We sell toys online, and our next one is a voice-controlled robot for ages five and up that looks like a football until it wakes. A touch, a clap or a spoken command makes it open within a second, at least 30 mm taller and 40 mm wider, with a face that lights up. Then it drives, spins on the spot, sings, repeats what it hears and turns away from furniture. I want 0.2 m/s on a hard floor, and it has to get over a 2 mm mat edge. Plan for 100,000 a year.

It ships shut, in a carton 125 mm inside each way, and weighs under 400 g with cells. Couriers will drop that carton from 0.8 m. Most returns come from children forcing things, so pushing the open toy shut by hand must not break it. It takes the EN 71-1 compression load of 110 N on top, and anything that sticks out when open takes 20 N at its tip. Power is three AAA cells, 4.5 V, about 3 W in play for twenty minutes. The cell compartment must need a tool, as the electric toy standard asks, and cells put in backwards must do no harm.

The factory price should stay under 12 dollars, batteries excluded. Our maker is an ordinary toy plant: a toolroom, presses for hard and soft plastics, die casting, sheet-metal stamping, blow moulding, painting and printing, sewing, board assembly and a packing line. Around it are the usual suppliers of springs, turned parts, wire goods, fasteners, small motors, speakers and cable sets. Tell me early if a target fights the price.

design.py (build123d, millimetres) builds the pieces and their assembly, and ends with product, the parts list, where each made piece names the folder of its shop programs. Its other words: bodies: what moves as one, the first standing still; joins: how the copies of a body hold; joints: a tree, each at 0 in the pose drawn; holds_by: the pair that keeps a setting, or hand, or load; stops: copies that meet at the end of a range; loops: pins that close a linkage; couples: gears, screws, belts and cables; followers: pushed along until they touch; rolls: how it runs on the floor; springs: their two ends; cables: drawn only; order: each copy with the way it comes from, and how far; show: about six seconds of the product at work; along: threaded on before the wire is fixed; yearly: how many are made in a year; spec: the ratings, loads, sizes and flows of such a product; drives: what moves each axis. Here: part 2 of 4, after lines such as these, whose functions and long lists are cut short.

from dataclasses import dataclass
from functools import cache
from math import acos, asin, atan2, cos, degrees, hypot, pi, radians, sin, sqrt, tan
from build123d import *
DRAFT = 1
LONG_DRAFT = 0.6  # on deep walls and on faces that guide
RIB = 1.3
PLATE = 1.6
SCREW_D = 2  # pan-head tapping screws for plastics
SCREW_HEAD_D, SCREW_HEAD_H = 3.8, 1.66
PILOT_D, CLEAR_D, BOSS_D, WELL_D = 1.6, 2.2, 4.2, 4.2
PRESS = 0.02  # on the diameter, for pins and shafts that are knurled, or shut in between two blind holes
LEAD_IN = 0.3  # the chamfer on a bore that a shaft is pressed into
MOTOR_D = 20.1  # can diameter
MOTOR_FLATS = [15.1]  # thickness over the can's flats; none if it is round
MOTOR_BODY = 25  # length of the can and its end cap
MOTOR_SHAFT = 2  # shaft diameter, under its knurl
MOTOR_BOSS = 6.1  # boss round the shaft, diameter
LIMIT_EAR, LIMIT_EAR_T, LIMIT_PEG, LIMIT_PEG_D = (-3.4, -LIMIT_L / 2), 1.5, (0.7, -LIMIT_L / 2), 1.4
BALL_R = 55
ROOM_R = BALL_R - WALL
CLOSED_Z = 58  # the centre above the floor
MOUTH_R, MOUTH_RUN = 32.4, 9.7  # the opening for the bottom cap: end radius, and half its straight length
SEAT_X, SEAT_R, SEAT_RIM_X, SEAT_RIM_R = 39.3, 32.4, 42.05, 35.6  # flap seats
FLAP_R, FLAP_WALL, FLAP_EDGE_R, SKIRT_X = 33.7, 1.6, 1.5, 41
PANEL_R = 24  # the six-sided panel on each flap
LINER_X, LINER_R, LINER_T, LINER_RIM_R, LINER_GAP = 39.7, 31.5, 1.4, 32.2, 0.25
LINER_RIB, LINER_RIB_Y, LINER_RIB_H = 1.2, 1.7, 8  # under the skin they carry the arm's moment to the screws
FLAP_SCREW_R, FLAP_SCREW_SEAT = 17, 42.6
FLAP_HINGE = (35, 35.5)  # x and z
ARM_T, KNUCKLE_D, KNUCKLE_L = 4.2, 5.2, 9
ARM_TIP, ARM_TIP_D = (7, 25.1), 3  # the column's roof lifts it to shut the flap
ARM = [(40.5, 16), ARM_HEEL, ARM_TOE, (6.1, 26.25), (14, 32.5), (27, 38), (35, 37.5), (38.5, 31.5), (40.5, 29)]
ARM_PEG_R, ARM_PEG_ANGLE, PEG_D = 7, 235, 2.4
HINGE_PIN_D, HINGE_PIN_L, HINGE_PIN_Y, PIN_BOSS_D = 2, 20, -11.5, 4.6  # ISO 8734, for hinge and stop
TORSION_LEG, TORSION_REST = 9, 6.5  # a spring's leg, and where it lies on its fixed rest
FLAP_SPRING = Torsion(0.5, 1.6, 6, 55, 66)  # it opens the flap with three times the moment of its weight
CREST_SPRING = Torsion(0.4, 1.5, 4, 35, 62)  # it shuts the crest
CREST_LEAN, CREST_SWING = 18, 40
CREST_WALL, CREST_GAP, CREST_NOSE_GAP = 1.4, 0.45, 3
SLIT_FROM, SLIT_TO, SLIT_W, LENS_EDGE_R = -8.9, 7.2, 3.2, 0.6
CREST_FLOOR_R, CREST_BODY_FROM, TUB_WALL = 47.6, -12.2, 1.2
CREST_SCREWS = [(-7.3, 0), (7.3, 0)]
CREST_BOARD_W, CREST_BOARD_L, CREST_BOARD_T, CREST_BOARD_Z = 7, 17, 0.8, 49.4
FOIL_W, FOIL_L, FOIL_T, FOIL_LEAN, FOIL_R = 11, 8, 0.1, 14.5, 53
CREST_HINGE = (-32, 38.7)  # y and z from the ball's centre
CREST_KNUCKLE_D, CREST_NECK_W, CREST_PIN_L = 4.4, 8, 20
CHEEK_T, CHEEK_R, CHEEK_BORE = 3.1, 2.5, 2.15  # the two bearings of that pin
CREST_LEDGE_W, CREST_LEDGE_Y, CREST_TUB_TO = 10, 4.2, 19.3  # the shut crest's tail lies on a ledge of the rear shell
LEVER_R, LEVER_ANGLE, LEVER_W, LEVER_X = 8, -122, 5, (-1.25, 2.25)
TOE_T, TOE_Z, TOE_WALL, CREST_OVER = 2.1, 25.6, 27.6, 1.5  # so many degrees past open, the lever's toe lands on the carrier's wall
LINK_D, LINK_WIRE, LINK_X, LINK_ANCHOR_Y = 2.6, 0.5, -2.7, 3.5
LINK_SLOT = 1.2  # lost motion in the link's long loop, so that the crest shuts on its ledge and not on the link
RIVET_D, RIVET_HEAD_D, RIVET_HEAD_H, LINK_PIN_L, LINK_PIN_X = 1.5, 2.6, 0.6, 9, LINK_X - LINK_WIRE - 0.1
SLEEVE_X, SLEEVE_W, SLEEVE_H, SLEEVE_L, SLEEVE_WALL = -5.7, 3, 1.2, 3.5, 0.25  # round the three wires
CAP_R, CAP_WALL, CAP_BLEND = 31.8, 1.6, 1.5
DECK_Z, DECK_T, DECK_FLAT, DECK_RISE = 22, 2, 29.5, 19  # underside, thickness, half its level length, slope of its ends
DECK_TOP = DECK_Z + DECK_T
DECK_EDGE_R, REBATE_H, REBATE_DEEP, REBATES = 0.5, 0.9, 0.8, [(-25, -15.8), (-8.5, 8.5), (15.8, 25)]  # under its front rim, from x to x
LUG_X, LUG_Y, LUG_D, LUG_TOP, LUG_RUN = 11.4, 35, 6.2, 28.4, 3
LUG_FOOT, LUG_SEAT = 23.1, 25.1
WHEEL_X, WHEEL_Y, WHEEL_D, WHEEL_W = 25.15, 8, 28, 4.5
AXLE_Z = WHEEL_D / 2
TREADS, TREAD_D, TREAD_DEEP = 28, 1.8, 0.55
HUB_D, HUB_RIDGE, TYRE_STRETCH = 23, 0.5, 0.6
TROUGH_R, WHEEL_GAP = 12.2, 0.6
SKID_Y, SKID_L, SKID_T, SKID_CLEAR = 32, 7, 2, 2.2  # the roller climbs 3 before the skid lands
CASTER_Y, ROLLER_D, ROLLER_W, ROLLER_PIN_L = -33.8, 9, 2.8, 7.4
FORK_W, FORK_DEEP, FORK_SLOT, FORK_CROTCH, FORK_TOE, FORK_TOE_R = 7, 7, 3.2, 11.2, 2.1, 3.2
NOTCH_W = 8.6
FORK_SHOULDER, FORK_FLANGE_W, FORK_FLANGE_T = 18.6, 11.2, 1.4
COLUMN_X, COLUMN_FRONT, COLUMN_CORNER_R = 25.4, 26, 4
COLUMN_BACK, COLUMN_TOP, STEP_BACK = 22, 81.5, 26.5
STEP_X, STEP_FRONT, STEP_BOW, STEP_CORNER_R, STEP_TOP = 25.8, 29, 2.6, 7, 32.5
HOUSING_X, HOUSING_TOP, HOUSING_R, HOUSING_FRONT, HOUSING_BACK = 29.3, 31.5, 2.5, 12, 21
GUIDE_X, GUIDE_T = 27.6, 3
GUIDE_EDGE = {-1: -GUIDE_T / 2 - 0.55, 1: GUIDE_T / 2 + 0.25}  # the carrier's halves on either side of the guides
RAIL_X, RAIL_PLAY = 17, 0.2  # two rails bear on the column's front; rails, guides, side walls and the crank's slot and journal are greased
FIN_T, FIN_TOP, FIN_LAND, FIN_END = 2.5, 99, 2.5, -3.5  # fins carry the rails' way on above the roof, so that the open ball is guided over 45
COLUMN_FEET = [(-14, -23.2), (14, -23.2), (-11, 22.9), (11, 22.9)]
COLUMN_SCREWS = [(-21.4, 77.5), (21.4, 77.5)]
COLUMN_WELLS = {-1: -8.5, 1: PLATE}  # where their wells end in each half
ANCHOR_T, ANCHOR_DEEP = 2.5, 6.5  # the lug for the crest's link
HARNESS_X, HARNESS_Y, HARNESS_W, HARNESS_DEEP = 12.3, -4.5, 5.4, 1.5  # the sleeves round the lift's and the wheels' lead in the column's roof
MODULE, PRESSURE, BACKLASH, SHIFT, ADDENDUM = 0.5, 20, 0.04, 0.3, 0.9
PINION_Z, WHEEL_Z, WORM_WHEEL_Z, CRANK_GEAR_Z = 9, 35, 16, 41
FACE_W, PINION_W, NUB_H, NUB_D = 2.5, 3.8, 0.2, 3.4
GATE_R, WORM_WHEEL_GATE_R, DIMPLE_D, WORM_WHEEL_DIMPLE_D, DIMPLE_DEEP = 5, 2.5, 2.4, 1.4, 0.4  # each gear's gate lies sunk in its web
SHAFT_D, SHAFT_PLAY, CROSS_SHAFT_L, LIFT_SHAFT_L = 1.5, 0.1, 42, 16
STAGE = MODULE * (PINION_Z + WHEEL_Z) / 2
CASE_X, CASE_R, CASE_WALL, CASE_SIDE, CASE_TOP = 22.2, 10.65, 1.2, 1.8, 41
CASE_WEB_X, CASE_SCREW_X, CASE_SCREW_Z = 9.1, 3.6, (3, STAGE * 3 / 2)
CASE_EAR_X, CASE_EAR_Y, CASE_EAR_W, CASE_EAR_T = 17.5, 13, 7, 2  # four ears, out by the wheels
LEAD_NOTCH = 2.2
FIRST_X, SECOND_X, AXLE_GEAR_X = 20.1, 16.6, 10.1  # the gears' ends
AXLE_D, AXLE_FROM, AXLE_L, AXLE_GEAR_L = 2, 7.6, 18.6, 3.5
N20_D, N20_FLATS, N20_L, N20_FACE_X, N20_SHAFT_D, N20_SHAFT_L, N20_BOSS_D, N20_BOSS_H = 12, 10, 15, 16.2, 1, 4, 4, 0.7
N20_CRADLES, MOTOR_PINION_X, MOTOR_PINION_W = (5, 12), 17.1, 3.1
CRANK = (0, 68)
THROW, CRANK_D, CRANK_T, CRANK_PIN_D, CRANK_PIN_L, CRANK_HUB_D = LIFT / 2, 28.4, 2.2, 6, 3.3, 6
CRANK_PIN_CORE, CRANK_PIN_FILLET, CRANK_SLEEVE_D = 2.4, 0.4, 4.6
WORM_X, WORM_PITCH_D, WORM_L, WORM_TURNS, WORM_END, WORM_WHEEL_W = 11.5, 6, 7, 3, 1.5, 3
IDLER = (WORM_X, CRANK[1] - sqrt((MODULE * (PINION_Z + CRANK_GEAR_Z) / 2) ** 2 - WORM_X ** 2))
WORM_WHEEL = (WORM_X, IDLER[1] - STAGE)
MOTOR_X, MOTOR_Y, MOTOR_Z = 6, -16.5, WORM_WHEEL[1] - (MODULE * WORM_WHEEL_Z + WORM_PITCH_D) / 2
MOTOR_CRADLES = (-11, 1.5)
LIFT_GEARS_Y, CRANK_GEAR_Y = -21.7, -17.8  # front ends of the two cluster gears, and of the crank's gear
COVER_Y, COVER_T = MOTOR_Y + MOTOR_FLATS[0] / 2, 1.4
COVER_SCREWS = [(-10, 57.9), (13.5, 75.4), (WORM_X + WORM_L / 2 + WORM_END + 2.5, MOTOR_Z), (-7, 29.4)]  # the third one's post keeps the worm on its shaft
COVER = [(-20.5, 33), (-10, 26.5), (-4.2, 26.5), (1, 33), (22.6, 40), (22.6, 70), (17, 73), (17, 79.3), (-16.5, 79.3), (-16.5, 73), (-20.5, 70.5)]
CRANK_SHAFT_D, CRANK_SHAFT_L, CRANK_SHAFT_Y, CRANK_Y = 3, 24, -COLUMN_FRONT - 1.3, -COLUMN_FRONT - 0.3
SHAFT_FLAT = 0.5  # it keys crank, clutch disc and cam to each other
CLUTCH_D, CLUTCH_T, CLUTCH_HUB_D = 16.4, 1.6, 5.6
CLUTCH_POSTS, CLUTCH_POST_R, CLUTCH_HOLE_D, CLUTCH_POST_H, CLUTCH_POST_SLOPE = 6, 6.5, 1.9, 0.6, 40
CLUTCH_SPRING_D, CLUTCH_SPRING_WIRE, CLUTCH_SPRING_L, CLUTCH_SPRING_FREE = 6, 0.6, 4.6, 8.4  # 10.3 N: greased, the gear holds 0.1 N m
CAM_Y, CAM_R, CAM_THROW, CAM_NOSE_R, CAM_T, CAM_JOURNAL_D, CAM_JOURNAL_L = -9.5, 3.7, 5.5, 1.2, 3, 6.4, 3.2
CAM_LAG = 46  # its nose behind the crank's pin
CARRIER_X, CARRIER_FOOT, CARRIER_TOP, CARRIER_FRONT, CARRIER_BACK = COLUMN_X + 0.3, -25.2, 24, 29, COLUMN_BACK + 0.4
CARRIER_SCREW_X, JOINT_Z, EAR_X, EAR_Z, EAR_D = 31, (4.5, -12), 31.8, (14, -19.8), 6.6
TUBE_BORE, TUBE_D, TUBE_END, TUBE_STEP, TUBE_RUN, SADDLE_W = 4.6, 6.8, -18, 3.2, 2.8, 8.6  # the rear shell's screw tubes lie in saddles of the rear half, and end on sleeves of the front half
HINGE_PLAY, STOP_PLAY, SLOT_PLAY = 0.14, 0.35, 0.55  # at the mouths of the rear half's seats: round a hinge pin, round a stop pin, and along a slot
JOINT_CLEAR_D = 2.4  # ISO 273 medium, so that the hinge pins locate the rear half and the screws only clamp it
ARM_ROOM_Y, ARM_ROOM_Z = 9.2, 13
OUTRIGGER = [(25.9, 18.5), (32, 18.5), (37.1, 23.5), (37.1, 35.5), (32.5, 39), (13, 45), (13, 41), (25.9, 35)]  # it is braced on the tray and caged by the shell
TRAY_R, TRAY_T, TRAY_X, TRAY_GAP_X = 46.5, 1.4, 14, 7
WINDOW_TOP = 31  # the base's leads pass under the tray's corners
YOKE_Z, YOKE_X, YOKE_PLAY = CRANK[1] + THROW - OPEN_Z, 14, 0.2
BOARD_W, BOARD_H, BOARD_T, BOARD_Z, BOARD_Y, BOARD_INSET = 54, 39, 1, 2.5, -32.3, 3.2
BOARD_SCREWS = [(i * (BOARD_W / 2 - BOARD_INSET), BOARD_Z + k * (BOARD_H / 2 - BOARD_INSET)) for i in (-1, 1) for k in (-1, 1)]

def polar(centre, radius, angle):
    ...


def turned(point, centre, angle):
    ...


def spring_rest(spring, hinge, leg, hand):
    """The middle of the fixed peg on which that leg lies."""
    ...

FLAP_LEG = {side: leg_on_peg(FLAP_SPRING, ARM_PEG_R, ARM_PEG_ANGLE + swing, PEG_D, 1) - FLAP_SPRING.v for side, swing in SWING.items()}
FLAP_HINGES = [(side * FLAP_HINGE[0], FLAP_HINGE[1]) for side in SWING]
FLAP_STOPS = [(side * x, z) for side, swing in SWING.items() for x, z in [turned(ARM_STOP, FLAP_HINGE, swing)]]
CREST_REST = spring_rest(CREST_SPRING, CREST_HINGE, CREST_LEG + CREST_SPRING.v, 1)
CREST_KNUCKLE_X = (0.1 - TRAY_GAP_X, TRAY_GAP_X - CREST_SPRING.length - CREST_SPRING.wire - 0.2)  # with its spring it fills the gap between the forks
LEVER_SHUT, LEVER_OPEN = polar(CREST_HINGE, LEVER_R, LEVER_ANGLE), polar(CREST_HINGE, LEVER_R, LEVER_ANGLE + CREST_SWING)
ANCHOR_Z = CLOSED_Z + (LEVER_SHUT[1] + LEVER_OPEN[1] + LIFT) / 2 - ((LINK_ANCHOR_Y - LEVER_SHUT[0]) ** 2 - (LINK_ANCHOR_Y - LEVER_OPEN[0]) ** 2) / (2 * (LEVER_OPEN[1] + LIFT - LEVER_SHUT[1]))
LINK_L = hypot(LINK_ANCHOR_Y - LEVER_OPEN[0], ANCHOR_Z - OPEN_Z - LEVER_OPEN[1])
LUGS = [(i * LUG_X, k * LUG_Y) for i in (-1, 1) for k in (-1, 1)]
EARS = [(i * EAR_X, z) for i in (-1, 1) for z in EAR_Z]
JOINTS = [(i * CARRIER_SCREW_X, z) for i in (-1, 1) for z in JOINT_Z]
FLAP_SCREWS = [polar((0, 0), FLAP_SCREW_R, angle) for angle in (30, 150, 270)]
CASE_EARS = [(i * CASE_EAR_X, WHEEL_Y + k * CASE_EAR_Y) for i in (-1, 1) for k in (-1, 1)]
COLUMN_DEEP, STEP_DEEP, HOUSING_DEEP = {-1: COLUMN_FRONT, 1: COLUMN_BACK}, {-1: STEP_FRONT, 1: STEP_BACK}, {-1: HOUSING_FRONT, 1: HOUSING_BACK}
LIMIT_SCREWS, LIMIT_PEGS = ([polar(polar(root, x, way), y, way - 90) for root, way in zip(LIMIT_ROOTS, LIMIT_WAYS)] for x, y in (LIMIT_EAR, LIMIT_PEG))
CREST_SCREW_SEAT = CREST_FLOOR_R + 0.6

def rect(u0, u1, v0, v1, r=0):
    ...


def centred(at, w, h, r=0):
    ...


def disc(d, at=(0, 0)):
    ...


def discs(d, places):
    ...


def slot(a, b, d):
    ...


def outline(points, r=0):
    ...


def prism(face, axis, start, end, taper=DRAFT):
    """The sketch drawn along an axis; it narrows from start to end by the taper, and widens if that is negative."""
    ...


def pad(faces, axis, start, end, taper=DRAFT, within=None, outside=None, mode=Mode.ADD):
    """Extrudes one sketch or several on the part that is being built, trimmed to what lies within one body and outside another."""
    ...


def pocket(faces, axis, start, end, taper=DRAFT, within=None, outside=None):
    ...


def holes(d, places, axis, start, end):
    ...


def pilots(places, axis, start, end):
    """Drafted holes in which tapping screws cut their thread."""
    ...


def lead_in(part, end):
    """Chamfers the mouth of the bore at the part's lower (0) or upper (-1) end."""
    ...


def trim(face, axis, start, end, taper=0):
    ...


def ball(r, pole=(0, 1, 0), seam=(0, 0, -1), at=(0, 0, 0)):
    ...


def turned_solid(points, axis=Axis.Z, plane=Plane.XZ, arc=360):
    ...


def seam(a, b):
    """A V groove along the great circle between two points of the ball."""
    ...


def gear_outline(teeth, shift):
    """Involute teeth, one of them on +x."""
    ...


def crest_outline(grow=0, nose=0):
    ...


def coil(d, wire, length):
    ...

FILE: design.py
# ================================================================ flaps
def flap_section():
    inner, bore = BALL_R - FLAP_WALL, LINER_RIM_R + LINER_GAP
    edges = [degrees(asin(r / sphere)) for r, sphere in ((FLAP_R, BALL_R), (bore, inner))]
    with BuildSketch() as section:
        with BuildLine():
            CenterArc((0, 0), BALL_R, 0, edges[0])
            CenterArc((0, 0), inner, 0, edges[1])
            Line((inner, 0), (BALL_R, 0))
            Polyline(polar((0, 0), inner, edges[1]), (SKIRT_X, bore), (SKIRT_X, FLAP_R), polar((0, 0), BALL_R, edges[0]))
        make_face()
        skirt_end, shoulder = section.vertices().group_by(Axis.Y)[-1].sort_by(Axis.X)
        fillet(shoulder, FLAP_EDGE_R)
        fillet(section.vertices().sort_by_distance(skirt_end)[0], 0.4)
    return section.face()


@cache
def make_flap_skin():
    corners = [(sqrt(BALL_R ** 2 - PANEL_R ** 2), *polar((0, 0), PANEL_R, 60 * k)) for k in range(7)]
    foot = FLAP_SCREW_SEAT + PLATE
    with BuildPart() as skin:
        revolve(flap_section().rotate(Axis.X, -75), Axis.X)
        add([seam(a, b) for a, b in zip(corners, corners[1:])], mode=Mode.SUBTRACT)
        pad(discs(BOSS_D, FLAP_SCREWS), "X", foot, BALL_R, -DRAFT, within=ball(BALL_R - 1, seam=(-1, 0, 0)))
        pilots(FLAP_SCREWS, "X", foot, foot + 6.3)
    return skin.part


@cache
def make_flap_liner():
    inner, top = BALL_R - FLAP_WALL - 0.03, LINER_X + LINER_T
    edge = degrees(asin(LINER_RIM_R / inner))
    peg, peg_l = polar(FLAP_HINGE, ARM_PEG_R, ARM_PEG_ANGLE), KNUCKLE_L / 2 + FLAP_SPRING.length + 0.9
    with BuildPart() as liner:
        dish = [(LINER_X, 0), (LINER_X, LINER_R), (SKIRT_X, LINER_RIM_R), polar((0, 0), inner, edge), polar((0, 0), inner, edge - 1.4), (top, LINER_R - 1), (top, 0)]
        add(turned_solid(dish, Axis.X, Plane.XY))
        (reach, upper), _, (_, lower) = FLAP_SCREWS
        ribs = [rect(i * LINER_RIB_Y - LINER_RIB / 2, i * LINER_RIB_Y + LINER_RIB / 2, lower + 2.8, LINER_R + 0.2) for i in (-1, 1)] + [centred((0, upper), 2 * (reach - 2.8), LINER_RIB)]
        pad(ribs, "X", top - 0.1, top + LINER_RIB_H, LONG_DRAFT, within=ball(inner - 0.3, seam=(-1, 0, 0)))
        pad(discs(WELL_D + 2.6, FLAP_SCREWS), "X", top, FLAP_SCREW_SEAT + PLATE)
        pocket(discs(WELL_D, FLAP_SCREWS), "X", FLAP_SCREW_SEAT, LINER_X - 1, -DRAFT)
        holes(CLEAR_D, FLAP_SCREWS, "X", LINER_X, BALL_R)
        pad(disc(3, (0, -25)), "X", LINER_X, SEAT_X + 0.02)  # it lands on the seat
        pad([outline(ARM), disc(ARM_TIP_D, ARM_TIP)], "Y", -ARM_T / 2, ARM_T / 2, 0)
        for k in (-1, 1):
            pad(disc(KNUCKLE_D, FLAP_HINGE), "Y", 0, k * KNUCKLE_L / 2)
            pad(disc(PEG_D + 0.1, peg), "Y", k * ARM_T / 2, k * peg_l)
        holes(HINGE_PIN_D + 0.15, [FLAP_HINGE], "Y", -KNUCKLE_L, KNUCKLE_L)
        for k in (-1, 1):
            pocket(disc(HINGE_PIN_D + 0.15 + 2 * LEAD_IN, FLAP_HINGE), "Y", k * KNUCKLE_L / 2, k * (KNUCKLE_L / 2 - 2 * LEAD_IN), 45)
    return liner.part


def torsion_spring(size):
    with BuildPart() as spring:
        turns = Helix(size.pitch, size.length, size.r, lefthand=True).rotate(Axis.Z, -90)
        with BuildSketch(Plane(turns @ 0, z_dir=turns % 0)):
            Circle(size.wire / 2)
        sweep(path=turns, is_frenet=True)
        for end in spring.faces().filter_by(GeomType.PLANE):
            extrude(end, TORSION_LEG, Vector(end.normal_at().X, end.normal_at().Y).normalized())
    return spring.part


@cache
def make_flap_spring():
    return torsion_spring(FLAP_SPRING)


def make_crest_spring():
    return torsion_spring(CREST_SPRING)


# ================================================================ crest
def crest_ball(r):
    return ball(r, (1, 0, 0))


def in_crest(point):
    return turned(point, (0, 0), -CREST_LEAN)


def slit(grow=0):
    return slot((0, SLIT_FROM + SLIT_W / 2), (0, SLIT_TO - SLIT_W / 2), SLIT_W + 2 * grow)


@cache
def make_crest_cover():
    inside, foot = BALL_R - CREST_WALL, CREST_SCREW_SEAT + 1
    with BuildPart() as cover:
        pad(crest_outline(), "Z", 42, 60, 0, within=crest_ball(BALL_R))
        fillet(cover.faces().filter_by(GeomType.SPHERE)[0].edges(), 0.5)
        add(crest_ball(inside), mode=Mode.SUBTRACT)
        land = prism(centred((0, 0), FOIL_W + 0.6, FOIL_L + 0.6, 1), "Z", FOIL_R, inside + 0.3, -25)  # a flat for the touch foil
        add(land.rotate(Axis.X, -FOIL_LEAN))
        pocket(slit(0.05), "Z", 50, 60, 0)
        pad(discs(BOSS_D - 0.4, CREST_SCREWS), "Z", foot, BALL_R, -DRAFT, within=crest_ball(inside + 0.5))
        holes(PILOT_D, CREST_SCREWS, "Z", foot, foot + 4.5)
    return cover.part


@cache
def make_crest_lens():
    inside = BALL_R - CREST_WALL
    with BuildPart() as lens:
        pad(slit(), "Z", 50, 60, 0, within=crest_ball(BALL_R))
        fillet(lens.faces().filter_by(GeomType.SPHERE)[0].edges(), LENS_EDGE_R)
        pad(slit(1.2), "Z", 50, 60, 0, within=crest_ball(inside - 0.02))
        add(crest_ball(inside - 1.1), mode=Mode.SUBTRACT)
    return lens.part


def crest_tub(wall):
    return (crest_outline(-0.5 - wall) & rect(-20, 20, CREST_BODY_FROM + wall, CREST_TUB_TO - wall)).face()


def wire_notch():
    return prism(rect(SLEEVE_X - SLEEVE_W / 2, SLEEVE_X + SLEEVE_W / 2, CREST_BODY_FROM - 1, CREST_BODY_FROM + 1.6), "Z", CREST_FLOOR_R + 0.2, 55, -DRAFT)


@cache
def make_crest_carrier():
    hinge, eye, top = in_crest(CREST_HINGE), in_crest(LEVER_SHUT), BALL_R - CREST_WALL - 0.02
    with BuildPart() as carrier:
        pad(crest_tub(0), "Z", 54, 38, within=crest_ball(top), outside=crest_ball(CREST_FLOOR_R))
        pocket(crest_tub(TUB_WALL), "Z", 54, 38, outside=crest_ball(CREST_FLOOR_R + TUB_WALL))
        pad(discs(WELL_D + 2, CREST_SCREWS), "Z", CREST_SCREW_SEAT + 1, 44, -DRAFT, outside=crest_ball(CREST_FLOOR_R + 0.5))
        pocket(discs(WELL_D, CREST_SCREWS), "Z", CREST_SCREW_SEAT, 44, -DRAFT)
        holes(CLEAR_D, CREST_SCREWS, "Z", 44, 54)
        pad([centred((0, y), CREST_BOARD_W - 1, RIB) for y in (-3, 6)], "Z", CREST_BOARD_Z, 46, -DRAFT, outside=crest_ball(CREST_FLOOR_R + 0.5))
        add(wire_notch(), mode=Mode.SUBTRACT)
        neck = outline([polar(hinge, 2, 110), polar(hinge, 1.4, -70), (CREST_BODY_FROM + 0.6, 46.6), (CREST_BODY_FROM + 0.6, 50.5)])
        pad(neck, "X", -CREST_NECK_W / 2, CREST_NECK_W / 2, 0)
        pad(disc(CREST_KNUCKLE_D, hinge), "X", *CREST_KNUCKLE_X, 0)
        heel = -CARRIER_FRONT - PLATE - (CREST_HINGE[1] - TOE_WALL) * tan(radians(CREST_OVER))
        toe = [(heel, LEVER_OPEN[1]), (heel, TOE_Z), (heel - TOE_T, TOE_Z), (LEVER_OPEN[0] - LEVER_W / 2 + 0.1, LEVER_OPEN[1])]
        pad([slot(hinge, eye, LEVER_W), outline([in_crest(turned(point, CREST_HINGE, -CREST_SWING)) for point in toe])], "X", *LEVER_X, 0)
        pad(disc(LINK_D + 0.1, eye), "X", LEVER_X[0], LINK_X + LINK_WIRE + 0.1, 0)  # it keeps the link's coils off the lever
        holes(HINGE_PIN_D - PRESS, [hinge], "X", *CREST_KNUCKLE_X)
        holes(RIVET_D - PRESS, [eye], "X", -5, 5)
    return carrier.part


def make_crest_link():
    near, far, bore = (LINK_L - LINK_SLOT, 0), (LINK_L, 0), LINK_D - 2 * LINK_WIRE
    with BuildPart() as link:
        pad(disc(LINK_D), "X", LINK_D / 2 + 0.2, near[0] - LINK_D / 2 - 0.2, 0)
        holes(bore, [(0, 0)], "X", 0, LINK_L)
        pad([disc(LINK_D), slot(near, far, LINK_D)], "Z", -LINK_WIRE, LINK_WIRE, 0)
        for start, end in ((0, LINK_D), (near[0], near[0] - LINK_D)):
            pad(disc(LINK_WIRE - 0.1, ((LINK_D - LINK_WIRE) / 2, 0)), "X", start, end, 0)
        pocket([disc(bore), slot(near, far, bore)], "Z", -LINK_WIRE, LINK_WIRE, 0)
    return link.part


def headed_pin(length):
    with BuildPart() as pin:
        pad(disc(RIVET_HEAD_D), "Z", 0, RIVET_HEAD_H, 0)
        pad(disc(RIVET_D), "Z", 0, -length, 0)
        fillet(pin.edges().group_by(Axis.Z)[-1], 0.25)
        chamfer(pin.edges().group_by(Axis.Z)[0], 0.2)
    return pin.part


def make_link_pin():  # knurled beyond the link's loop
    return headed_pin(LINK_PIN_L)


def make_roller_pin():  # knurled under its head
    return headed_pin(ROLLER_PIN_L)


def make_crest_pin():  # knurled in its middle
    return rod(HINGE_PIN_D, CREST_PIN_L, 0.25)


def flat_sleeve(w, h):
    with BuildPart() as sleeve:
        with BuildSketch():
            SlotOverall(w, h)
            SlotOverall(w - 2 * SLEEVE_WALL, h - 2 * SLEEVE_WALL, mode=Mode.SUBTRACT)
        extrude(amount=SLEEVE_L)
    return sleeve.part


def make_wire_sleeve():
    return flat_sleeve(SLEEVE_W, SLEEVE_H)


def make_harness_sleeve():
    return flat_sleeve(HARNESS_W, HARNESS_DEEP)


# ================================================================ shell carrier
def carrier_room(side, deep):
    return prism(rect(-CARRIER_X, CARRIER_X, CARRIER_FOOT - 8, CARRIER_TOP + 8), "Y", 0, side * deep, LONG_DRAFT)


def tray_block(side, deep):
    return prism(rect(-TRAY_X, TRAY_X, CARRIER_TOP - 1, 60), "Y", 0, side * deep, LONG_DRAFT)


def arm_room(side):
    return prism(rect(-40, 40, ARM_ROOM_Z, 40), "Y", 0, side * ARM_ROOM_Y)


def ear_outlines(side):
    """The front half's ears, or the rear half's saddles."""
    root = (CARRIER_X - 1) / EAR_X
    if side < 0:
        return [slot((x * root, z), (x, z), EAR_D) for x, z in EARS]
    return [rect(x * root, x * (EAR_X - 2) / EAR_X, z - SADDLE_W / 2, z + SADDLE_W / 2) for x, z in EARS]


def outrigger_outlines():
    return [outline([(i * x, z) for x, z in OUTRIGGER]) for i in (-1, 1)]


def crest_gap():
    return prism(rect(-TRAY_GAP_X, TRAY_GAP_X, TOE_WALL + 0.1, 50), "Y", CREST_REST[0], -40, -DRAFT)


def landing(deep):
    """The height of the feet on which the shut ball stands on the column's step."""
    return STEP_TOP - CLOSED_Z - deep * tan(radians(LONG_DRAFT))


def pin_seats(places, play):
    """The rear half has a round seat for the left flap's pin, and for the right flap's a slot along x that takes up the halves' unequal shrinkage."""
    left, (x, z) = places
    run = (SLOT_PLAY - play) / 2
    return [disc(HINGE_PIN_D + play, left), slot((x - run, z), (x + run, z), HINGE_PIN_D + play)]


def half_carrier(side, deep):
    """What both halves have: end wall with two feet, side walls whose edges flank the column's guides, the crest's tray, ears, and the flaps' hinges and stops."""
    outer, edge, pins = CARRIER_X + PLATE, GUIDE_EDGE[side], FLAP_HINGES + FLAP_STOPS
    with BuildPart() as half:
        pad(rect(-outer, outer, CARRIER_FOOT, CARRIER_TOP), "Y", edge, side * (deep + PLATE), LONG_DRAFT)
        lands = prism(rect(-outer - 0.4, outer + 0.4, -40, 40), "Y", side * deep, edge, LONG_DRAFT)  # with reversed draft, behind the ears
        pad(ear_outlines(side), "Y", side * deep, 0, -LONG_DRAFT, within=lands)
        add([carrier_room(side, deep), arm_room(side)], mode=Mode.SUBTRACT)
        add((tray_block(side, deep + PLATE) & ball(TRAY_R, (1, 0, 0))) - (ball(TRAY_R - TRAY_T, (1, 0, 0)) & prism(rect(-20, 20, 0, 60), "Y", -side, side * deep, 0)))
        pad(ear_outlines(side) + [rect(i * RAIL_X - 2, i * RAIL_X + 2, landing(deep), CARRIER_FOOT + 1) for i in (-1, 1)], "Y", side * deep, side * (deep + PLATE), 0)
        pad(outrigger_outlines(), "Y", side * ARM_ROOM_Y, side * (ARM_ROOM_Y + 2), 0, within=ball(ROOM_R - 0.3), outside=tray_block(side, deep + PLATE))
        pad(discs(PIN_BOSS_D, pins), "Y", side * ARM_ROOM_Y, side * (ARM_ROOM_Y + 2) if side > 0 else HINGE_PIN_Y - 1, 0, within=ball(ROOM_R - 0.3))
        lug = KNUCKLE_L / 2 + 0.15 + (FLAP_SPRING.length + FLAP_SPRING.wire + 0.2) * (side < 0)
        for places, end, play in ((FLAP_HINGES, side * lug, HINGE_PLAY), (FLAP_STOPS, side * (ARM_T / 2 + 0.7), STOP_PLAY)):
            pad(discs(PIN_BOSS_D, places), "Y", side * ARM_ROOM_Y, end)
            if side < 0:
                holes(HINGE_PIN_D - PRESS, places, "Y", end, HINGE_PIN_Y)
            else:
                pocket(pin_seats(places, play), "Y", end, HINGE_PIN_Y + HINGE_PIN_L + 0.2, LONG_DRAFT)
    return half.part

@cache
def make_front_carrier():
    face, edge = -CARRIER_FRONT - PLATE, GUIDE_EDGE[-1]
    hy, hz = CREST_HINGE
    with BuildPart() as carrier:
        add(half_carrier(-1, CARRIER_FRONT))
        pad([rect(i * RAIL_X - RIB / 2, i * RAIL_X + RIB / 2, landing(CARRIER_FRONT), CARRIER_TOP - 0.5) for i in (-1, 1)], "Y", -CARRIER_FRONT, -COLUMN_FRONT - RAIL_PLAY)
        # the slot in which the crank's pin runs
        ends = (-YOKE_X + CRANK_PIN_D / 2, YOKE_Z), (YOKE_X - CRANK_PIN_D / 2, YOKE_Z)
        pad(slot(*ends, CRANK_PIN_D + 3.4), "Y", face, -CARRIER_FRONT - 3)
        pocket(slot(*ends, CRANK_PIN_D + YOKE_PLAY), "Y", -CARRIER_FRONT, -CARRIER_FRONT - 3, 0)
        # cheeks for the crest's pin, rooted in wall and tray, and the rest of its spring
        cheek = [(face, CARRIER_TOP), (face, WINDOW_TOP), polar(CREST_HINGE, CHEEK_R, 200), polar(CREST_HINGE, CHEEK_R, 55), (hy + 6.2, hz - 2), (-CARRIER_FRONT, WINDOW_TOP), (-CARRIER_FRONT, CARRIER_TOP)]
        for i in (-1, 1):
            pad([outline(cheek), disc(2 * CHEEK_R, CREST_HINGE)], "X", i * TRAY_GAP_X, i * (TRAY_GAP_X + CHEEK_T), 0, within=ball(ROOM_R - 0.2))
            pocket(rect(i * (TRAY_GAP_X + CHEEK_T), i * (TRAY_X + 1), CARRIER_TOP - 0.9, WINDOW_TOP), "Y", face - 1, 0.5 - CARRIER_FRONT, 0)  # for the base's leads
        add(crest_gap(), mode=Mode.SUBTRACT)
        pad(disc(PEG_D, CREST_REST), "X", -TRAY_GAP_X - 0.5, TRAY_GAP_X + 0.5, 0)
        holes(CHEEK_BORE, [CREST_HINGE], "X", -TRAY_X, TRAY_X)
        for i, leg in FLAP_LEG.items():
            x, z = spring_rest(FLAP_SPRING, FLAP_HINGE, leg, -1)
            pad(disc(PEG_D + 0.06, (i * x, z)), "Y", -ARM_ROOM_Y - 1, -KNUCKLE_L / 2 + 0.3, LONG_DRAFT)
        pad([rect(x * (CARRIER_X + 0.8) / CARRIER_SCREW_X, x, z - 1, z + 1) for x, z in JOINTS], "Y", edge, -6)
        pad(discs(BOSS_D + 0.4, JOINTS), "Y", edge, -6)
        pad(discs(BOSS_D + 0.4, JOINTS), "Y", edge, 0, 0)
        pilots(JOINTS, "Y", 0, -5.1)
        pad(discs(BOSS_D + 0.6, EARS), "Y", -CARRIER_FRONT, TUBE_END, LONG_DRAFT)
        pocket(discs(CLEAR_D, EARS), "Y", face, TUBE_END, -LONG_DRAFT)
        pad(discs(BOSS_D + 0.4, BOARD_SCREWS), "Y", face, BOARD_Y)
        pad(discs(BOSS_D + 0.4, BOARD_SCREWS), "Y", -CARRIER_FRONT, -CARRIER_FRONT + 1.8)
        holes(PILOT_D, BOARD_SCREWS, "Y", BOARD_Y, -CARRIER_FRONT + 1.8)
    return carrier.part


@cache
def make_rear_carrier():
    face, edge = CARRIER_BACK + PLATE, GUIDE_EDGE[1]
    with BuildPart() as carrier:
        add(half_carrier(1, CARRIER_BACK))
        pocket(rect(-18, 18, CARRIER_FOOT + 7, CARRIER_TOP - 7, 4), "Y", CARRIER_BACK, face, 0)
        pad([rect(x * (CARRIER_X + 0.8) / CARRIER_SCREW_X, x, z - 2.2, z + 2.2) for x, z in JOINTS], "Y", edge, 2 * edge, 0)
        pad(discs(BOSS_D + 0.8, JOINTS), "Y", edge, 2 * edge, 0)
        pad(discs(BOSS_D + 0.8, JOINTS), "Y", edge, 0, 0)
        holes(JOINT_CLEAR_D, JOINTS, "Y", 0, 2 * edge)
        holes(TUBE_D + 2 * (face - TUBE_END) * tan(radians(LONG_DRAFT)) + 0.1, EARS, "Y", CARRIER_BACK, face)
    return carrier.part


# ================================================================ base
def cap_outline(grow=0):
    return slot((0, -MOUTH_RUN), (0, MOUTH_RUN), 2 * (CAP_R + grow))


def deck_section(low, high):
    """The deck's side view between two heights of its level middle."""
    reach = 45
    rise = (reach - DECK_FLAT) * tan(radians(DECK_RISE))
    line = [(-reach, rise), (-DECK_FLAT, 0), (DECK_FLAT, 0), (reach, rise)]
    return outline([(y, low + z) for y, z in line] + [(y, high + z) for y, z in line[::-1]])


def cap_ball(r):
    return ball(r, (1, 0, 0), (0, 0, 1), (0, 0, CLOSED_Z))


def cap_slots():
    inner, outer, half = WHEEL_X - WHEEL_W / 2 - WHEEL_GAP, WHEEL_X + WHEEL_W / 2 + WHEEL_GAP, WHEEL_D / 2 + WHEEL_GAP
    wheels = [prism(rect(i * (inner - 0.1), i * (outer + 0.1), WHEEL_Y - half - 0.1, WHEEL_Y + half + 0.1, 1.5), "Z", DECK_Z + 2, -20, LONG_DRAFT) for i in (-1, 1)]
    return wheels + [prism(centred((0, CASTER_Y), NOTCH_W + 0.1, FORK_DEEP + 0.3), "Z", DECK_Z + 2, -20, LONG_DRAFT)]


def cap_room():
    trough = prism(disc(2 * (TROUGH_R - 1.3), (WHEEL_Y, AXLE_Z)), "X", -WHEEL_X + 2, WHEEL_X - 2, 0)
    return (prism(cap_outline(-CAP_WALL), "Z", 30, 0) & cap_ball(BALL_R - CAP_WALL)) + trough


@cache
def make_bottom_cap():
    wall = cap_ball(BALL_R - 0.8)
    with BuildPart() as cap:
        pad(cap_outline(0.1), "Z", 30, 0, within=cap_ball(BALL_R))
        fillet(cap.faces().filter_by(GeomType.SPHERE)[0].edges(), CAP_BLEND)
        pad(disc(2 * TROUGH_R, (WHEEL_Y, AXLE_Z)), "X", -WHEEL_X + 2, WHEEL_X - 2, 0)
        pad(slot((0, SKID_Y - SKID_L / 2), (0, SKID_Y + SKID_L / 2), SKID_T + 0.4), "Z", 19, SKID_CLEAR)  # clear of the floor, it catches the ball when that is knocked backwards
        fillet(cap.edges().group_by(Axis.Z)[0], 0.7)
        add(cap_room(), mode=Mode.SUBTRACT)
        pocket(deck_section(DECK_Z, 40), "X", -40, 40, 0)
        pad(centred((0, CASTER_Y), NOTCH_W + 2.8, FORK_DEEP + 2.9), "Z", DECK_Z - FORK_FLANGE_T, 5, -DRAFT, within=wall)
        pad([slot((x, y), (x * 1.04, y * 1.03), BOSS_D) for x, y in LUGS], "Z", LUG_FOOT, 5, -DRAFT, within=wall)
        pilots(LUGS, "Z", LUG_FOOT, LUG_SEAT - 6.5)
        add(cap_slots(), mode=Mode.SUBTRACT)
    return cap.part


@cache
def make_deck():
    wheel_half = sqrt((WHEEL_D / 2 + WHEEL_GAP) ** 2 - (DECK_Z - AXLE_Z) ** 2)
    outer, well = WHEEL_X + WHEEL_W / 2 + WHEEL_GAP, WELL_D - 0.2
    with BuildPart() as deck:
        pad(deck_section(DECK_Z, DECK_TOP), "X", -40, 40, 0)
        trim(cap_outline(), "Z", 0, 40)
        top = deck.faces().filter_by(lambda face: face.normal_at().Z > 0.5)
        fillet(top.edges().filter_by(lambda edge: abs(edge.center().X) > 1 or edge.geom_type != GeomType.LINE), DECK_EDGE_R)
        pocket([rect(x0, x1, -50, -20) for x0, x1 in REBATES], "Z", 0, 40, 0, within=prism(deck_section(0, DECK_Z + REBATE_H), "X", -40, 40, 0), outside=prism(cap_outline(-REBATE_DEEP), "Z", 0, 40, 0))
        pad(discs(BOSS_D, LUGS), "Z", LUG_FOOT, LUG_FOOT + 2, 0)
        lugs = [disc(LUG_D, (x, y)) if y > 0 else slot((x, y), (x, y - LUG_RUN), LUG_D) for x, y in LUGS]
        pad(lugs, "Z", DECK_Z, LUG_TOP, within=prism(rect(-40, 40, -LUG_Y - BOSS_D / 2, 50), "Z", DECK_Z, 40), outside=prism(deck_section(0, DECK_Z + 1), "X", -40, 40, 0))
        pocket(discs(well, LUGS), "Z", LUG_SEAT, LUG_TOP, -DRAFT)
        holes(CLEAR_D, LUGS, "Z", LUG_FOOT, LUG_SEAT)
        for x in (-LUG_X, LUG_X):  # the front lugs are open to the front
            pocket(rect(x - well / 2, x + well / 2, -LUG_Y, -50), "Z", LUG_SEAT, 40, -DRAFT)
            pocket(rect(x - well / 2, x + well / 2, -LUG_Y - BOSS_D / 2, -50), "Z", DECK_Z, LUG_SEAT, 0)
        pad(centred((0, CASTER_Y), FORK_W, 1.8), "Z", DECK_Z, DECK_TOP + 0.5, 0)  # it bears on the caster fork
        pocket(centred((0, WHEEL_Y), 2 * outer - 2, 2 * CASE_R + 0.3), "Z", DECK_Z, DECK_TOP, 0)
        pocket([rect(i * (CASE_X + 0.1), i * outer, WHEEL_Y - wheel_half, WHEEL_Y + wheel_half) for i in (-1, 1)], "Z", DECK_Z, DECK_TOP, 0)
        pad(discs(BOSS_D, CASE_EARS), "Z", DECK_TOP, DECK_TOP + 3.5)
        holes(PILOT_D, CASE_EARS, "Z", DECK_Z, DECK_TOP + 3.5)
        holes(CLEAR_D, COLUMN_FEET, "Z", DECK_Z, DECK_TOP)
    return deck.part


@cache
def make_caster_fork():
    axle, stem, wide, flange = ROLLER_D / 2, FORK_W / 2, NOTCH_W / 2 - 0.05, DECK_Z - FORK_FLANGE_T
    half = [(FORK_SLOT / 2, 0), (stem, 0), (stem, FORK_SHOULDER - 0.8), (wide, FORK_SHOULDER), (wide, flange), (FORK_FLANGE_W / 2, flange), (FORK_FLANGE_W / 2, DECK_Z)]
    front = outline([(FORK_SLOT / 2, FORK_CROTCH)] + half + [(-x, z) for x, z in half[::-1]] + [(-FORK_SLOT / 2, FORK_CROTCH)])
    deep = FORK_DEEP / 2
    with BuildPart() as fork:
        for k in (-1, 1):
            pad(front, "Y", 0, k * deep, LONG_DRAFT)
        trim(rect(-deep, deep, FORK_TOE, 40, FORK_TOE_R), "X", -10, 10)
        pocket(rect(-stem + 1.4, stem - 1.4, FORK_CROTCH + 1.6, flange - 0.2, 0.5), "Y", deep, 1.5 - deep)
        holes(RIVET_D - PRESS, [(0, axle)], "X", -6, 6)
    return fork.part


@cache
def make_caster_roller():
    with BuildPart() as roller:
        pad(disc(ROLLER_D), "Z", -ROLLER_W / 2, ROLLER_W / 2, 0)
        fillet(roller.edges().filter_by(GeomType.CIRCLE), 0.7)
        holes(RIVET_D + 0.15, [(0, 0)], "Z", -ROLLER_W, ROLLER_W)
    return roller.part


def column_block(side, half, deep, corner, top, bow=0):
    """One half of a round-cornered block, drafted from the column's parting; its face may be bowed."""
    narrow = half - deep * tan(radians(LONG_DRAFT))
    with BuildSketch() as plan:
        with BuildLine():
            ends = [(i * narrow, side * (deep - bow)) for i in (-1, 1)]
            Polyline(ends[0], (-half, 0), (half, 0), ends[1])
            ThreePointArc(ends[0], (0, side * deep), ends[1]) if bow else Line(*ends)
        make_face()
        fillet([v for v in plan.vertices() if abs(v.Y) > 1], corner)
    return prism(plan.face(), "Z", DECK_TOP, 110, 0) & prism(rect(-40, 40, 0, top), "Y", 0, side * 40, LONG_DRAFT)


def column_room(side, wall=PLATE):
    thin = wall * RIB / PLATE
    return [column_block(side, COLUMN_X - wall, COLUMN_DEEP[side] - wall, COLUMN_CORNER_R - wall, COLUMN_TOP - wall),
            prism(rect(-HOUSING_X + thin, HOUSING_X - thin, 15, HOUSING_TOP - thin, HOUSING_R - thin), "Y", 0, side * (HOUSING_DEEP[side] - wall), LONG_DRAFT),
            column_block(side, COLUMN_X - wall - 0.1, STEP_DEEP[side] - wall, STEP_CORNER_R - wall, STEP_TOP - wall, STEP_BOW)]


def harness_notches():
    return [prism(centred((i * HARNESS_X, COLUMN_TOP - PLATE / 2), HARNESS_W + 0.25, 3), "Y", 0, HARNESS_Y - HARNESS_DEEP / 2 - 0.03) for i in (-1, 1)]


def fin_blocks(deep=COLUMN_FRONT):
    return [prism(rect(i * RAIL_X - FIN_T / 2, i * RAIL_X + FIN_T / 2, COLUMN_TOP - 1.2, 110), "Y", 0, -deep, LONG_DRAFT) for i in (-1, 1)]


def half_column(side):
    deep, step, housing = COLUMN_DEEP[side], STEP_DEEP[side], HOUSING_DEEP[side]
    feet = [(x, y) for x, y in COLUMN_FEET if y * side > 0]
    with BuildPart() as half:
        add(column_block(side, COLUMN_X, deep, COLUMN_CORNER_R, COLUMN_TOP))
        add(column_block(side, STEP_X, step, STEP_CORNER_R, STEP_TOP, STEP_BOW))
        pad(rect(-HOUSING_X, HOUSING_X, 15, HOUSING_TOP, HOUSING_R), "Y", 0, side * housing, LONG_DRAFT)
        pad(rect(-GUIDE_X, GUIDE_X, HOUSING_TOP - 1, COLUMN_TOP - 1, 0.8), "Y", 0, side * GUIDE_T / 2, 0)
        for room in column_room(side):
            add(room, mode=Mode.SUBTRACT)
        for x, y in feet:
            pad(centred((x, DECK_TOP), BOSS_D, 15.6), "Y", y - side * BOSS_D / 2, side * (step - 1.7), -DRAFT)
        post = WELL_D / 2 + 1.1
        corners = [rect(x - i * post, i * 35, z - post, 90, post) for i, (x, z) in zip((-1, 1), COLUMN_SCREWS)]
        pad(corners, "Y", 0, side * deep, -LONG_DRAFT, within=column_room(side, PLATE / 2)[0])
        pocket(discs(WELL_D, COLUMN_SCREWS), "Y", COLUMN_WELLS[side], side * (deep + 1), -LONG_DRAFT)
        trim(rect(-40, 40, -40, 40), "Z", DECK_TOP, 110)
        pilots(feet, "Z", DECK_TOP, DECK_TOP + 6.6)
    return half.part


def motor_outline(grow=0, d=MOTOR_D, flats=MOTOR_FLATS[0], at=(0, 0)):
    """A flat-sided can, the flats across the sketch's first axis."""
    return (disc(d + 2 * grow, at) & centred(at, flats + 2 * grow, 2 * d)).face()


@cache
def make_column_front():
    wall, pins = PLATE - COLUMN_FRONT, [IDLER, WORM_WHEEL]
    with BuildPart() as column:
        add(half_column(-1))
        add(harness_notches(), mode=Mode.SUBTRACT)
        fin = outline([(0, COLUMN_TOP - 2), (0, COLUMN_TOP), (FIN_END, COLUMN_TOP + 0.04), (FIN_LAND - COLUMN_FRONT, FIN_TOP), (-30, FIN_TOP - 0.1), (-30, COLUMN_TOP - 2)])
        for block in fin_blocks():
            pad(fin, "X", -30, 30, 0, within=block)
        pad([centred((x, MOTOR_Z), RIB + 0.1, MOTOR_D + 3) for x in MOTOR_CRADLES], "Y", wall - 0.5, MOTOR_Y - 0.5, LONG_DRAFT)
        pocket(motor_outline(0.02, at=(MOTOR_Y, MOTOR_Z)), "X", MOTOR_X - MOTOR_BODY, MOTOR_X, 0)
        ends = (MOTOR_X + RIB / 2, MOTOR_X - MOTOR_BODY - RIB / 2)
        pad([centred((x, MOTOR_Z - 1), RIB, 9) for x in ends], "Y", wall - 0.5, MOTOR_Y - MOTOR_BOSS / 2 - 0.3, LONG_DRAFT)
        pad(discs(BOSS_D, pins), "Y", wall - 0.5, LIFT_GEARS_Y - 0.15)
        holes(SHAFT_D - PRESS, pins, "Y", wall - 0.1, LIFT_GEARS_Y)
        pad(disc(CRANK_HUB_D + 2.8, CRANK), "Y", wall - 0.5, LIFT_GEARS_Y - 0.2)
        pocket(disc(CRANK_HUB_D + 0.3, CRANK), "Y", -COLUMN_FRONT, LIFT_GEARS_Y, LONG_DRAFT)
        for x, z in COVER_SCREWS:
            pad(disc(BOSS_D - 0.2, (x, z)), "Y", COVER_Y, wall - 0.5 if z > STEP_TOP else PLATE - STEP_FRONT - 0.5, -LONG_DRAFT)
        pilots(COVER_SCREWS, "Y", COVER_Y, COVER_Y - 7)
        pilots(COLUMN_SCREWS, "Y", 0, -7)
    return column.part


@cache
def make_column_back():
    with BuildPart() as column:
        add(half_column(1))
        pad([centred((i * HARNESS_X, COLUMN_TOP - PLATE / 2), HARNESS_W - 0.2, PLATE - 0.2) for i in (-1, 1)], "Y", 0, HARNESS_Y + HARNESS_DEEP / 2 + 0.03)  # they shut the sleeves in
        pad(rect(-ANCHOR_T / 2, ANCHOR_T / 2, COLUMN_TOP - 1, ANCHOR_Z + ANCHOR_T), "Y", 0, ANCHOR_DEEP, LONG_DRAFT)
        holes(RIVET_D - PRESS, [(LINK_ANCHOR_Y, ANCHOR_Z)], "X", -ANCHOR_T, ANCHOR_T)
        holes(CLEAR_D, COLUMN_SCREWS, "Y", 0, PLATE)
    return column.part


@cache
def make_lift_cover():
    back = COVER_Y + COVER_T
    with BuildPart() as cover:
        pad(outline(COVER, 1.5), "Y", COVER_Y, back, 0)
        for pin, width in ((IDLER, FACE_W), (WORM_WHEEL, WORM_WHEEL_W)):
            gear_end = LIFT_GEARS_Y + NUB_H + PINION_W + width
            pad(disc(BOSS_D - 0.4, pin), "Y", COVER_Y, gear_end + 0.2)
            holes(SHAFT_D + 0.05, [pin], "Y", gear_end, COVER_Y + 0.5)
        pad(disc(CAM_JOURNAL_D + 2.8, CRANK), "Y", back, CAM_Y + CAM_JOURNAL_L - 0.2)
        holes(CAM_JOURNAL_D + 0.2, [CRANK], "Y", COVER_Y, CAM_Y + CAM_JOURNAL_L)
        holes(LIMIT_PEG_D + 0.1, LIMIT_PEGS, "Y", COVER_Y, back)
        pad(discs(BOSS_D, LIMIT_SCREWS), "Y", COVER_Y, COVER_Y - 3)
        holes(PILOT_D, LIMIT_SCREWS, "Y", back, COVER_Y - 3)
        holes(CLEAR_D, COVER_SCREWS, "Y", COVER_Y, back)
    return cover.part


def case_outline(grow=0):
    """The wheel gearbox from the side."""
    r = CASE_R + grow
    with BuildSketch() as sketch:
        with BuildLine():
            CenterArc((0, 0), r, 270, 90)
            Polyline((r, 0), (r, CASE_TOP + grow - 1), (0, CASE_TOP + grow), (0, -r))
        make_face()
    return sketch.face()


def lead_notch():
    return centred((0, CASE_TOP - 1), 7, 3.6)


@cache
def make_gear_case():  # front and rear half are the same piece
    inside, floor, motor = CASE_X - CASE_SIDE, CASE_R - CASE_WALL, 3 * STAGE
    ear_top, thrust = DECK_Z - AXLE_Z, AXLE_GEAR_X + AXLE_GEAR_L + 0.15
    posts, wells = ([(i * CASE_SCREW_X, z) for z in CASE_SCREW_Z] for i in (1, -1))
    with BuildPart() as case:
        pad(case_outline(), "X", -30, 30, 0)
        trim(rect(-CASE_X, CASE_X, -20, 50), "Y", 0, 12, LONG_DRAFT)
        wall = prism(case_outline(-0.5), "X", -CASE_X + 0.5, CASE_X - 0.5, 0)
        pocket(rect(-inside, inside, -20, 50), "Y", 0, 12, LONG_DRAFT, within=prism(case_outline(-CASE_WALL), "X", -30, 30, 0))
        for i in (-1, 1):
            ribs = [rect(i * (CASE_WEB_X - 0.75), i * (CASE_WEB_X + 0.75), -CASE_R, 2 * STAGE + 3),  # inner bearing of the axle and both shafts
                    rect(i * thrust, i * (thrust + RIB), -CASE_R, 0),  # it takes the axle gear's thrust, under the second gear's teeth
                    rect(i * (SECOND_X + 0.25), i * (inside + 0.5), STAGE - 1.5, STAGE + 1.5),  # these two keep the cluster gears in line
                    rect(i * CASE_WEB_X, i * (FIRST_X - NUB_H - FACE_W - PINION_W - 0.25), 2 * STAGE - 1.5, 2 * STAGE + 1.5),
                    rect(i * N20_FACE_X, i * (N20_FACE_X + 1.25), motor + 3.4, CASE_TOP)]
            ribs += [centred((i * x, motor + 0.3), RIB, N20_D + 3.4) for x in N20_CRADLES]
            pad(ribs, "Y", CASE_R, 0, LONG_DRAFT, within=wall)
        pocket(motor_outline(0.02, N20_D, N20_FLATS, (0, motor)), "X", -N20_FACE_X, N20_FACE_X, 0)
        pad(centred((0, motor), 2 * (N20_FACE_X - N20_L) - 0.1, 3), "Y", floor + 0.5, 3.4, LONG_DRAFT)
        pad(discs(BOSS_D, posts), "Y", 0, floor + 0.5, -LONG_DRAFT)
        pilots(posts, "Y", 0, 7.5)
        pad(discs(WELL_D + 2, wells), "Y", 0, floor + 0.5, -LONG_DRAFT)
        pocket(discs(WELL_D, wells), "Y", PLATE, 12, -LONG_DRAFT)
        holes(CLEAR_D, wells, "Y", 0, PLATE)
        holes(AXLE_D + SHAFT_PLAY, [(0, 0)], "X", -30, 30)
        holes(SHAFT_D, [(0, STAGE), (0, 2 * STAGE)], "X", -CROSS_SHAFT_L / 2 - 0.1, CROSS_SHAFT_L / 2 + 0.1)
        pocket(lead_notch(), "Y", 0, LEAD_NOTCH)  # for the motors' leads
        for x in (-CASE_EAR_X, CASE_EAR_X):
            pad(rect(x - CASE_EAR_W / 2, x + CASE_EAR_W / 2, ear_top - CASE_EAR_T, ear_top), "Y", CASE_R - 0.5, CASE_EAR_Y + 2.2, LONG_DRAFT)
            pocket(slot((x, CASE_EAR_Y), (x, 20), CLEAR_D), "Z", 0, 12, 0)
    return case.part


# ================================================================ gears, wheels and crank
@cache
def make_motor_pinion():  # pressed on until it is flush with the shaft's end
    with BuildPart() as pinion:
        pad(gear_outline(PINION_Z, SHIFT), "Z", 0, MOTOR_PINION_W, 0)
        holes(N20_SHAFT_D - PRESS / 2, [(0, 0)], "Z", 0, MOTOR_PINION_W)
        lead_in(pinion, 0)
    return pinion.part


def dimple(at, z, d=DIMPLE_D):
    pocket(disc(d, at), "Z", z, z + DIMPLE_DEEP, 10)


def keyed(d):
    """The crank shaft's section, its flat toward +x."""
    return (disc(d) & rect(-d, d / 2 - SHAFT_FLAT, -d, d)).face()


def cluster(teeth, shift, width, gate_r, dimple_d):
    with BuildPart() as gear:
        pad(disc(NUB_D), "Z", 0, NUB_H, 0)
        pad(gear_outline(teeth, shift), "Z", NUB_H, NUB_H + width, 0)
        pad(gear_outline(PINION_Z, SHIFT), "Z", NUB_H + width, NUB_H + width + PINION_W, 0)
        holes(SHAFT_D + SHAFT_PLAY, [(0, 0)], "Z", 0, 10)
        dimple((gate_r, 0), NUB_H, dimple_d)
    return gear.part


@cache
def make_cluster_gear():
    return cluster(WHEEL_Z, -SHIFT, FACE_W, GATE_R, DIMPLE_D)


@cache
def make_worm_wheel():
    return cluster(WORM_WHEEL_Z, 0, WORM_WHEEL_W, WORM_WHEEL_GATE_R, WORM_WHEEL_DIMPLE_D)


@cache
def make_axle_gear():  # its hub ends short of the second gear's teeth
    with BuildPart() as gear:
        pad(disc(NUB_D + 0.4), "Z", 0, AXLE_GEAR_L, 0)
        pad(gear_outline(WHEEL_Z, -SHIFT), "Z", NUB_H, NUB_H + FACE_W, 0)
        holes(AXLE_D - PRESS, [(0, 0)], "Z", 0, AXLE_GEAR_L)
        lead_in(gear, -1)
        dimple((GATE_R, 0), NUB_H)
    return gear.part


@cache
def make_crank_gear():  # loose on the crank's sleeve, it drives the clutch disc by its ring of holes, and rides up their posts under overload
    with BuildPart() as gear:
        pad(gear_outline(CRANK_GEAR_Z, -SHIFT), "Z", 0, FACE_W, 0)
        holes(CRANK_SLEEVE_D + 0.25, [(0, 0)], "Z", 0, FACE_W)
        with PolarLocations(CLUTCH_POST_R, CLUTCH_POSTS):
            Cylinder(CLUTCH_HOLE_D / 2, 3 * FACE_W, mode=Mode.SUBTRACT)
        dimple(polar((0, 0), CLUTCH_POST_R, 180 / CLUTCH_POSTS), 0)
    return gear.part


@cache
def make_clutch_disc():  # it is pressed home on the end of the crank's sleeve, which sets the spring's length
    length = CAM_Y - CRANK_GEAR_Y - FACE_W
    posts = [polar((0, 0), CLUTCH_POST_R, 360 * k / CLUTCH_POSTS) for k in range(CLUTCH_POSTS)]
    with BuildPart() as clutch:
        pad(disc(CLUTCH_D), "Z", 0, CLUTCH_T, 0)
        pad(disc(CLUTCH_HUB_D), "Z", CLUTCH_T, length)
        pad(discs(CLUTCH_HOLE_D, posts), "Z", 0, -CLUTCH_POST_H, CLUTCH_POST_SLOPE)
        pocket(keyed(CRANK_SHAFT_D - PRESS), "Z", 0, length, 0)
        lead_in(clutch, 0)
    return clutch.part


def make_clutch_spring():
    return coil(CLUTCH_SPRING_D, CLUTCH_SPRING_WIRE, CLUTCH_SPRING_L)


@cache
def make_crank():
    hub, sleeve, pin = CRANK_GEAR_Y - CLUTCH_SPRING_L - CRANK_Y, CRANK_GEAR_Y + FACE_W - CRANK_Y, (THROW, 0)
    with BuildPart() as crank:
        pad(disc(CRANK_D), "Z", 0, -CRANK_T, 0)
        pad(disc(CRANK_HUB_D + 0.1), "Z", 0, hub, LONG_DRAFT)
        pad(disc(CRANK_SLEEVE_D + 0.15), "Z", hub, sleeve, LONG_DRAFT)  # spring and gear sit on it
        pad(disc(CRANK_PIN_D + 0.04, pin), "Z", -CRANK_T, -CRANK_T - CRANK_PIN_L, LONG_DRAFT)
        chamfer(crank.edges().group_by(Axis.Z)[0], 0.4)
        fillet(crank.faces().filter_by(Plane.XY).sort_by(Axis.Z)[1].inner_wires()[0].edges(), CRANK_PIN_FILLET)
        pocket(disc(CRANK_PIN_CORE, pin), "Z", -CRANK_T - CRANK_PIN_L, -CRANK_T - 0.8)
        pocket(keyed(CRANK_SHAFT_D - PRESS), "Z", CRANK_SHAFT_Y - CRANK_Y, sleeve, 0)
        lead_in(crank, -1)
    return crank.part


@cache
def make_switch_cam():  # it is pressed home on the clutch disc's hub
    nose, flank = polar((0, 0), CAM_THROW, -CAM_LAG), degrees(acos((CAM_R - CAM_NOSE_R) / CAM_THROW))
    with BuildPart() as cam:
        pad(disc(CAM_JOURNAL_D), "Z", CAM_JOURNAL_L, 0, LONG_DRAFT)
        with BuildSketch(Plane.XY.offset(CAM_JOURNAL_L)):
            with BuildLine():
                ThreePointArc(*[polar((0, 0), CAM_R, angle - CAM_LAG) for angle in (flank, 180, -flank)])
                ThreePointArc(*[polar(nose, CAM_NOSE_R, angle - CAM_LAG) for angle in (flank, 0, -flank)])
                for angle in (flank - CAM_LAG, -flank - CAM_LAG):
                    Line(polar((0, 0), CAM_R, angle), polar(nose, CAM_NOSE_R, angle))
            make_face()
        extrude(amount=CAM_T)
        pocket(keyed(CRANK_SHAFT_D - PRESS), "Z", 0, CAM_JOURNAL_L + CAM_T, 0)
        lead_in(cam, 0)
    return cam.part


def make_crank_shaft():  # knurled at both ends, with a flat all along it
    with BuildPart() as shaft:
        add(rod(CRANK_SHAFT_D, CRANK_SHAFT_L, 0.25))
        trim(rect(-CRANK_SHAFT_D, CRANK_SHAFT_D / 2 - SHAFT_FLAT, -CRANK_SHAFT_D, CRANK_SHAFT_D), "Z", 0, CRANK_SHAFT_L)
    return shaft.part


@cache
def make_worm():  # one start, right-handed, with blunt ends; a groove lies on +x at half its length
    lead, pitch = pi * MODULE, WORM_PITCH_D / 2
    tip, root = pitch + ADDENDUM * MODULE, pitch - 1.25 * MODULE

    def half(r):
        return lead / 4 - BACKLASH - (r - pitch) * tan(radians(PRESSURE))

    section = Plane.XZ * outline([(root - 0.2, -half(root - 0.2)), (tip, -half(tip)), (tip, half(tip)), (root - 0.2, half(root - 0.2))])
    turn = Solid.sweep(section, Wire([Edge.make_helix(lead, lead, pitch)]), is_frenet=True)
    with BuildPart() as worm:
        with Locations((0, 0, WORM_END / 2)):  # its plain, closed end takes the gate, and stops on the motor's shaft
            Cylinder(root, WORM_L + WORM_END, rotation=(0, 0, 45))
        for k in range(WORM_TURNS):
            add(turn.moved(Location((0, 0, (k - WORM_TURNS / 2) * lead))))
        holes(MOTOR_SHAFT - PRESS, [(0, 0)], "Z", -WORM_L, WORM_L / 2)
        lead_in(worm, 0)
    return worm.part


@cache
def make_axle():  # knurled at both seats
    with BuildPart() as axle:
        pad(disc(AXLE_D), "Z", 0, AXLE_L, 0)
        chamfer(axle.edges().filter_by(GeomType.CIRCLE), 0.25)
    return axle.part


@cache
def make_wheel_hub():
    half = WHEEL_W / 2
    with BuildPart() as hub:
        pad(disc(HUB_D), "Z", -half, half, 0)
        pad(disc(HUB_D + 2 * HUB_RIDGE), "Z", -0.6, 0.6, 0)  # it keeps the tyre on
        pocket(disc(HUB_D - 2.8), "Z", -half, half - 1.5, outside=prism(disc(BOSS_D), "Z", -half, half, -DRAFT))
        holes(AXLE_D - PRESS, [(0, 0)], "Z", -half, AXLE_FROM + AXLE_L - WHEEL_X)
        lead_in(hub, 0)
    return hub.part


@cache
def make_tyre():
    half = WHEEL_W / 2
    with BuildPart() as tyre:
        pad(disc(WHEEL_D), "Z", -half, half, 0)
        fillet(tyre.edges().filter_by(GeomType.CIRCLE), 0.4)
        with PolarLocations(WHEEL_D / 2 + TREAD_D / 2 - TREAD_DEEP, TREADS, start_angle=180 / TREADS):
            Cylinder(TREAD_D / 2, 2 * WHEEL_W, mode=Mode.SUBTRACT)
        holes(HUB_D - TYRE_STRETCH, [(0, 0)], "Z", -half, half)
        holes(HUB_D + 2 * HUB_RIDGE - TYRE_STRETCH, [(0, 0)], "Z", -0.6, 0.6)
    return tyre.part


# ================================================================ bought parts
def rod(d, length, edge):
    with BuildPart() as pin:
        pad(disc(d), "Z", 0, length, 0)
        chamfer(pin.edges().filter_by(GeomType.CIRCLE), edge)
    return pin.part

def make_flap_pin():
    return rod(HINGE_PIN_D, HINGE_PIN_L, 0.2)


def make_lift_shaft():
    return rod(SHAFT_D, LIFT_SHAFT_L, 0.15)


def make_cross_shaft():
    return rod(SHAFT_D, CROSS_SHAFT_L, 0.15)


@cache
def make_screw(d, length):
    k = d / SCREW_D
    r, head, top = d / 2, k * SCREW_HEAD_D / 2, k * SCREW_HEAD_H
    with BuildPart() as screw:
        add(turned_solid([(0, -length), (0.1 * d, -length), (r, 0.8 * d - length), (r, 0), (head, 0), (head, 0.48 * d), (0.65 * d, top), (0, top)]))
        pocket([centred((0, 0), d, 0.45 * k), centred((0, 0), 0.45 * k, d)], "Z", top, 0.4 * d, 0)
    return screw.part
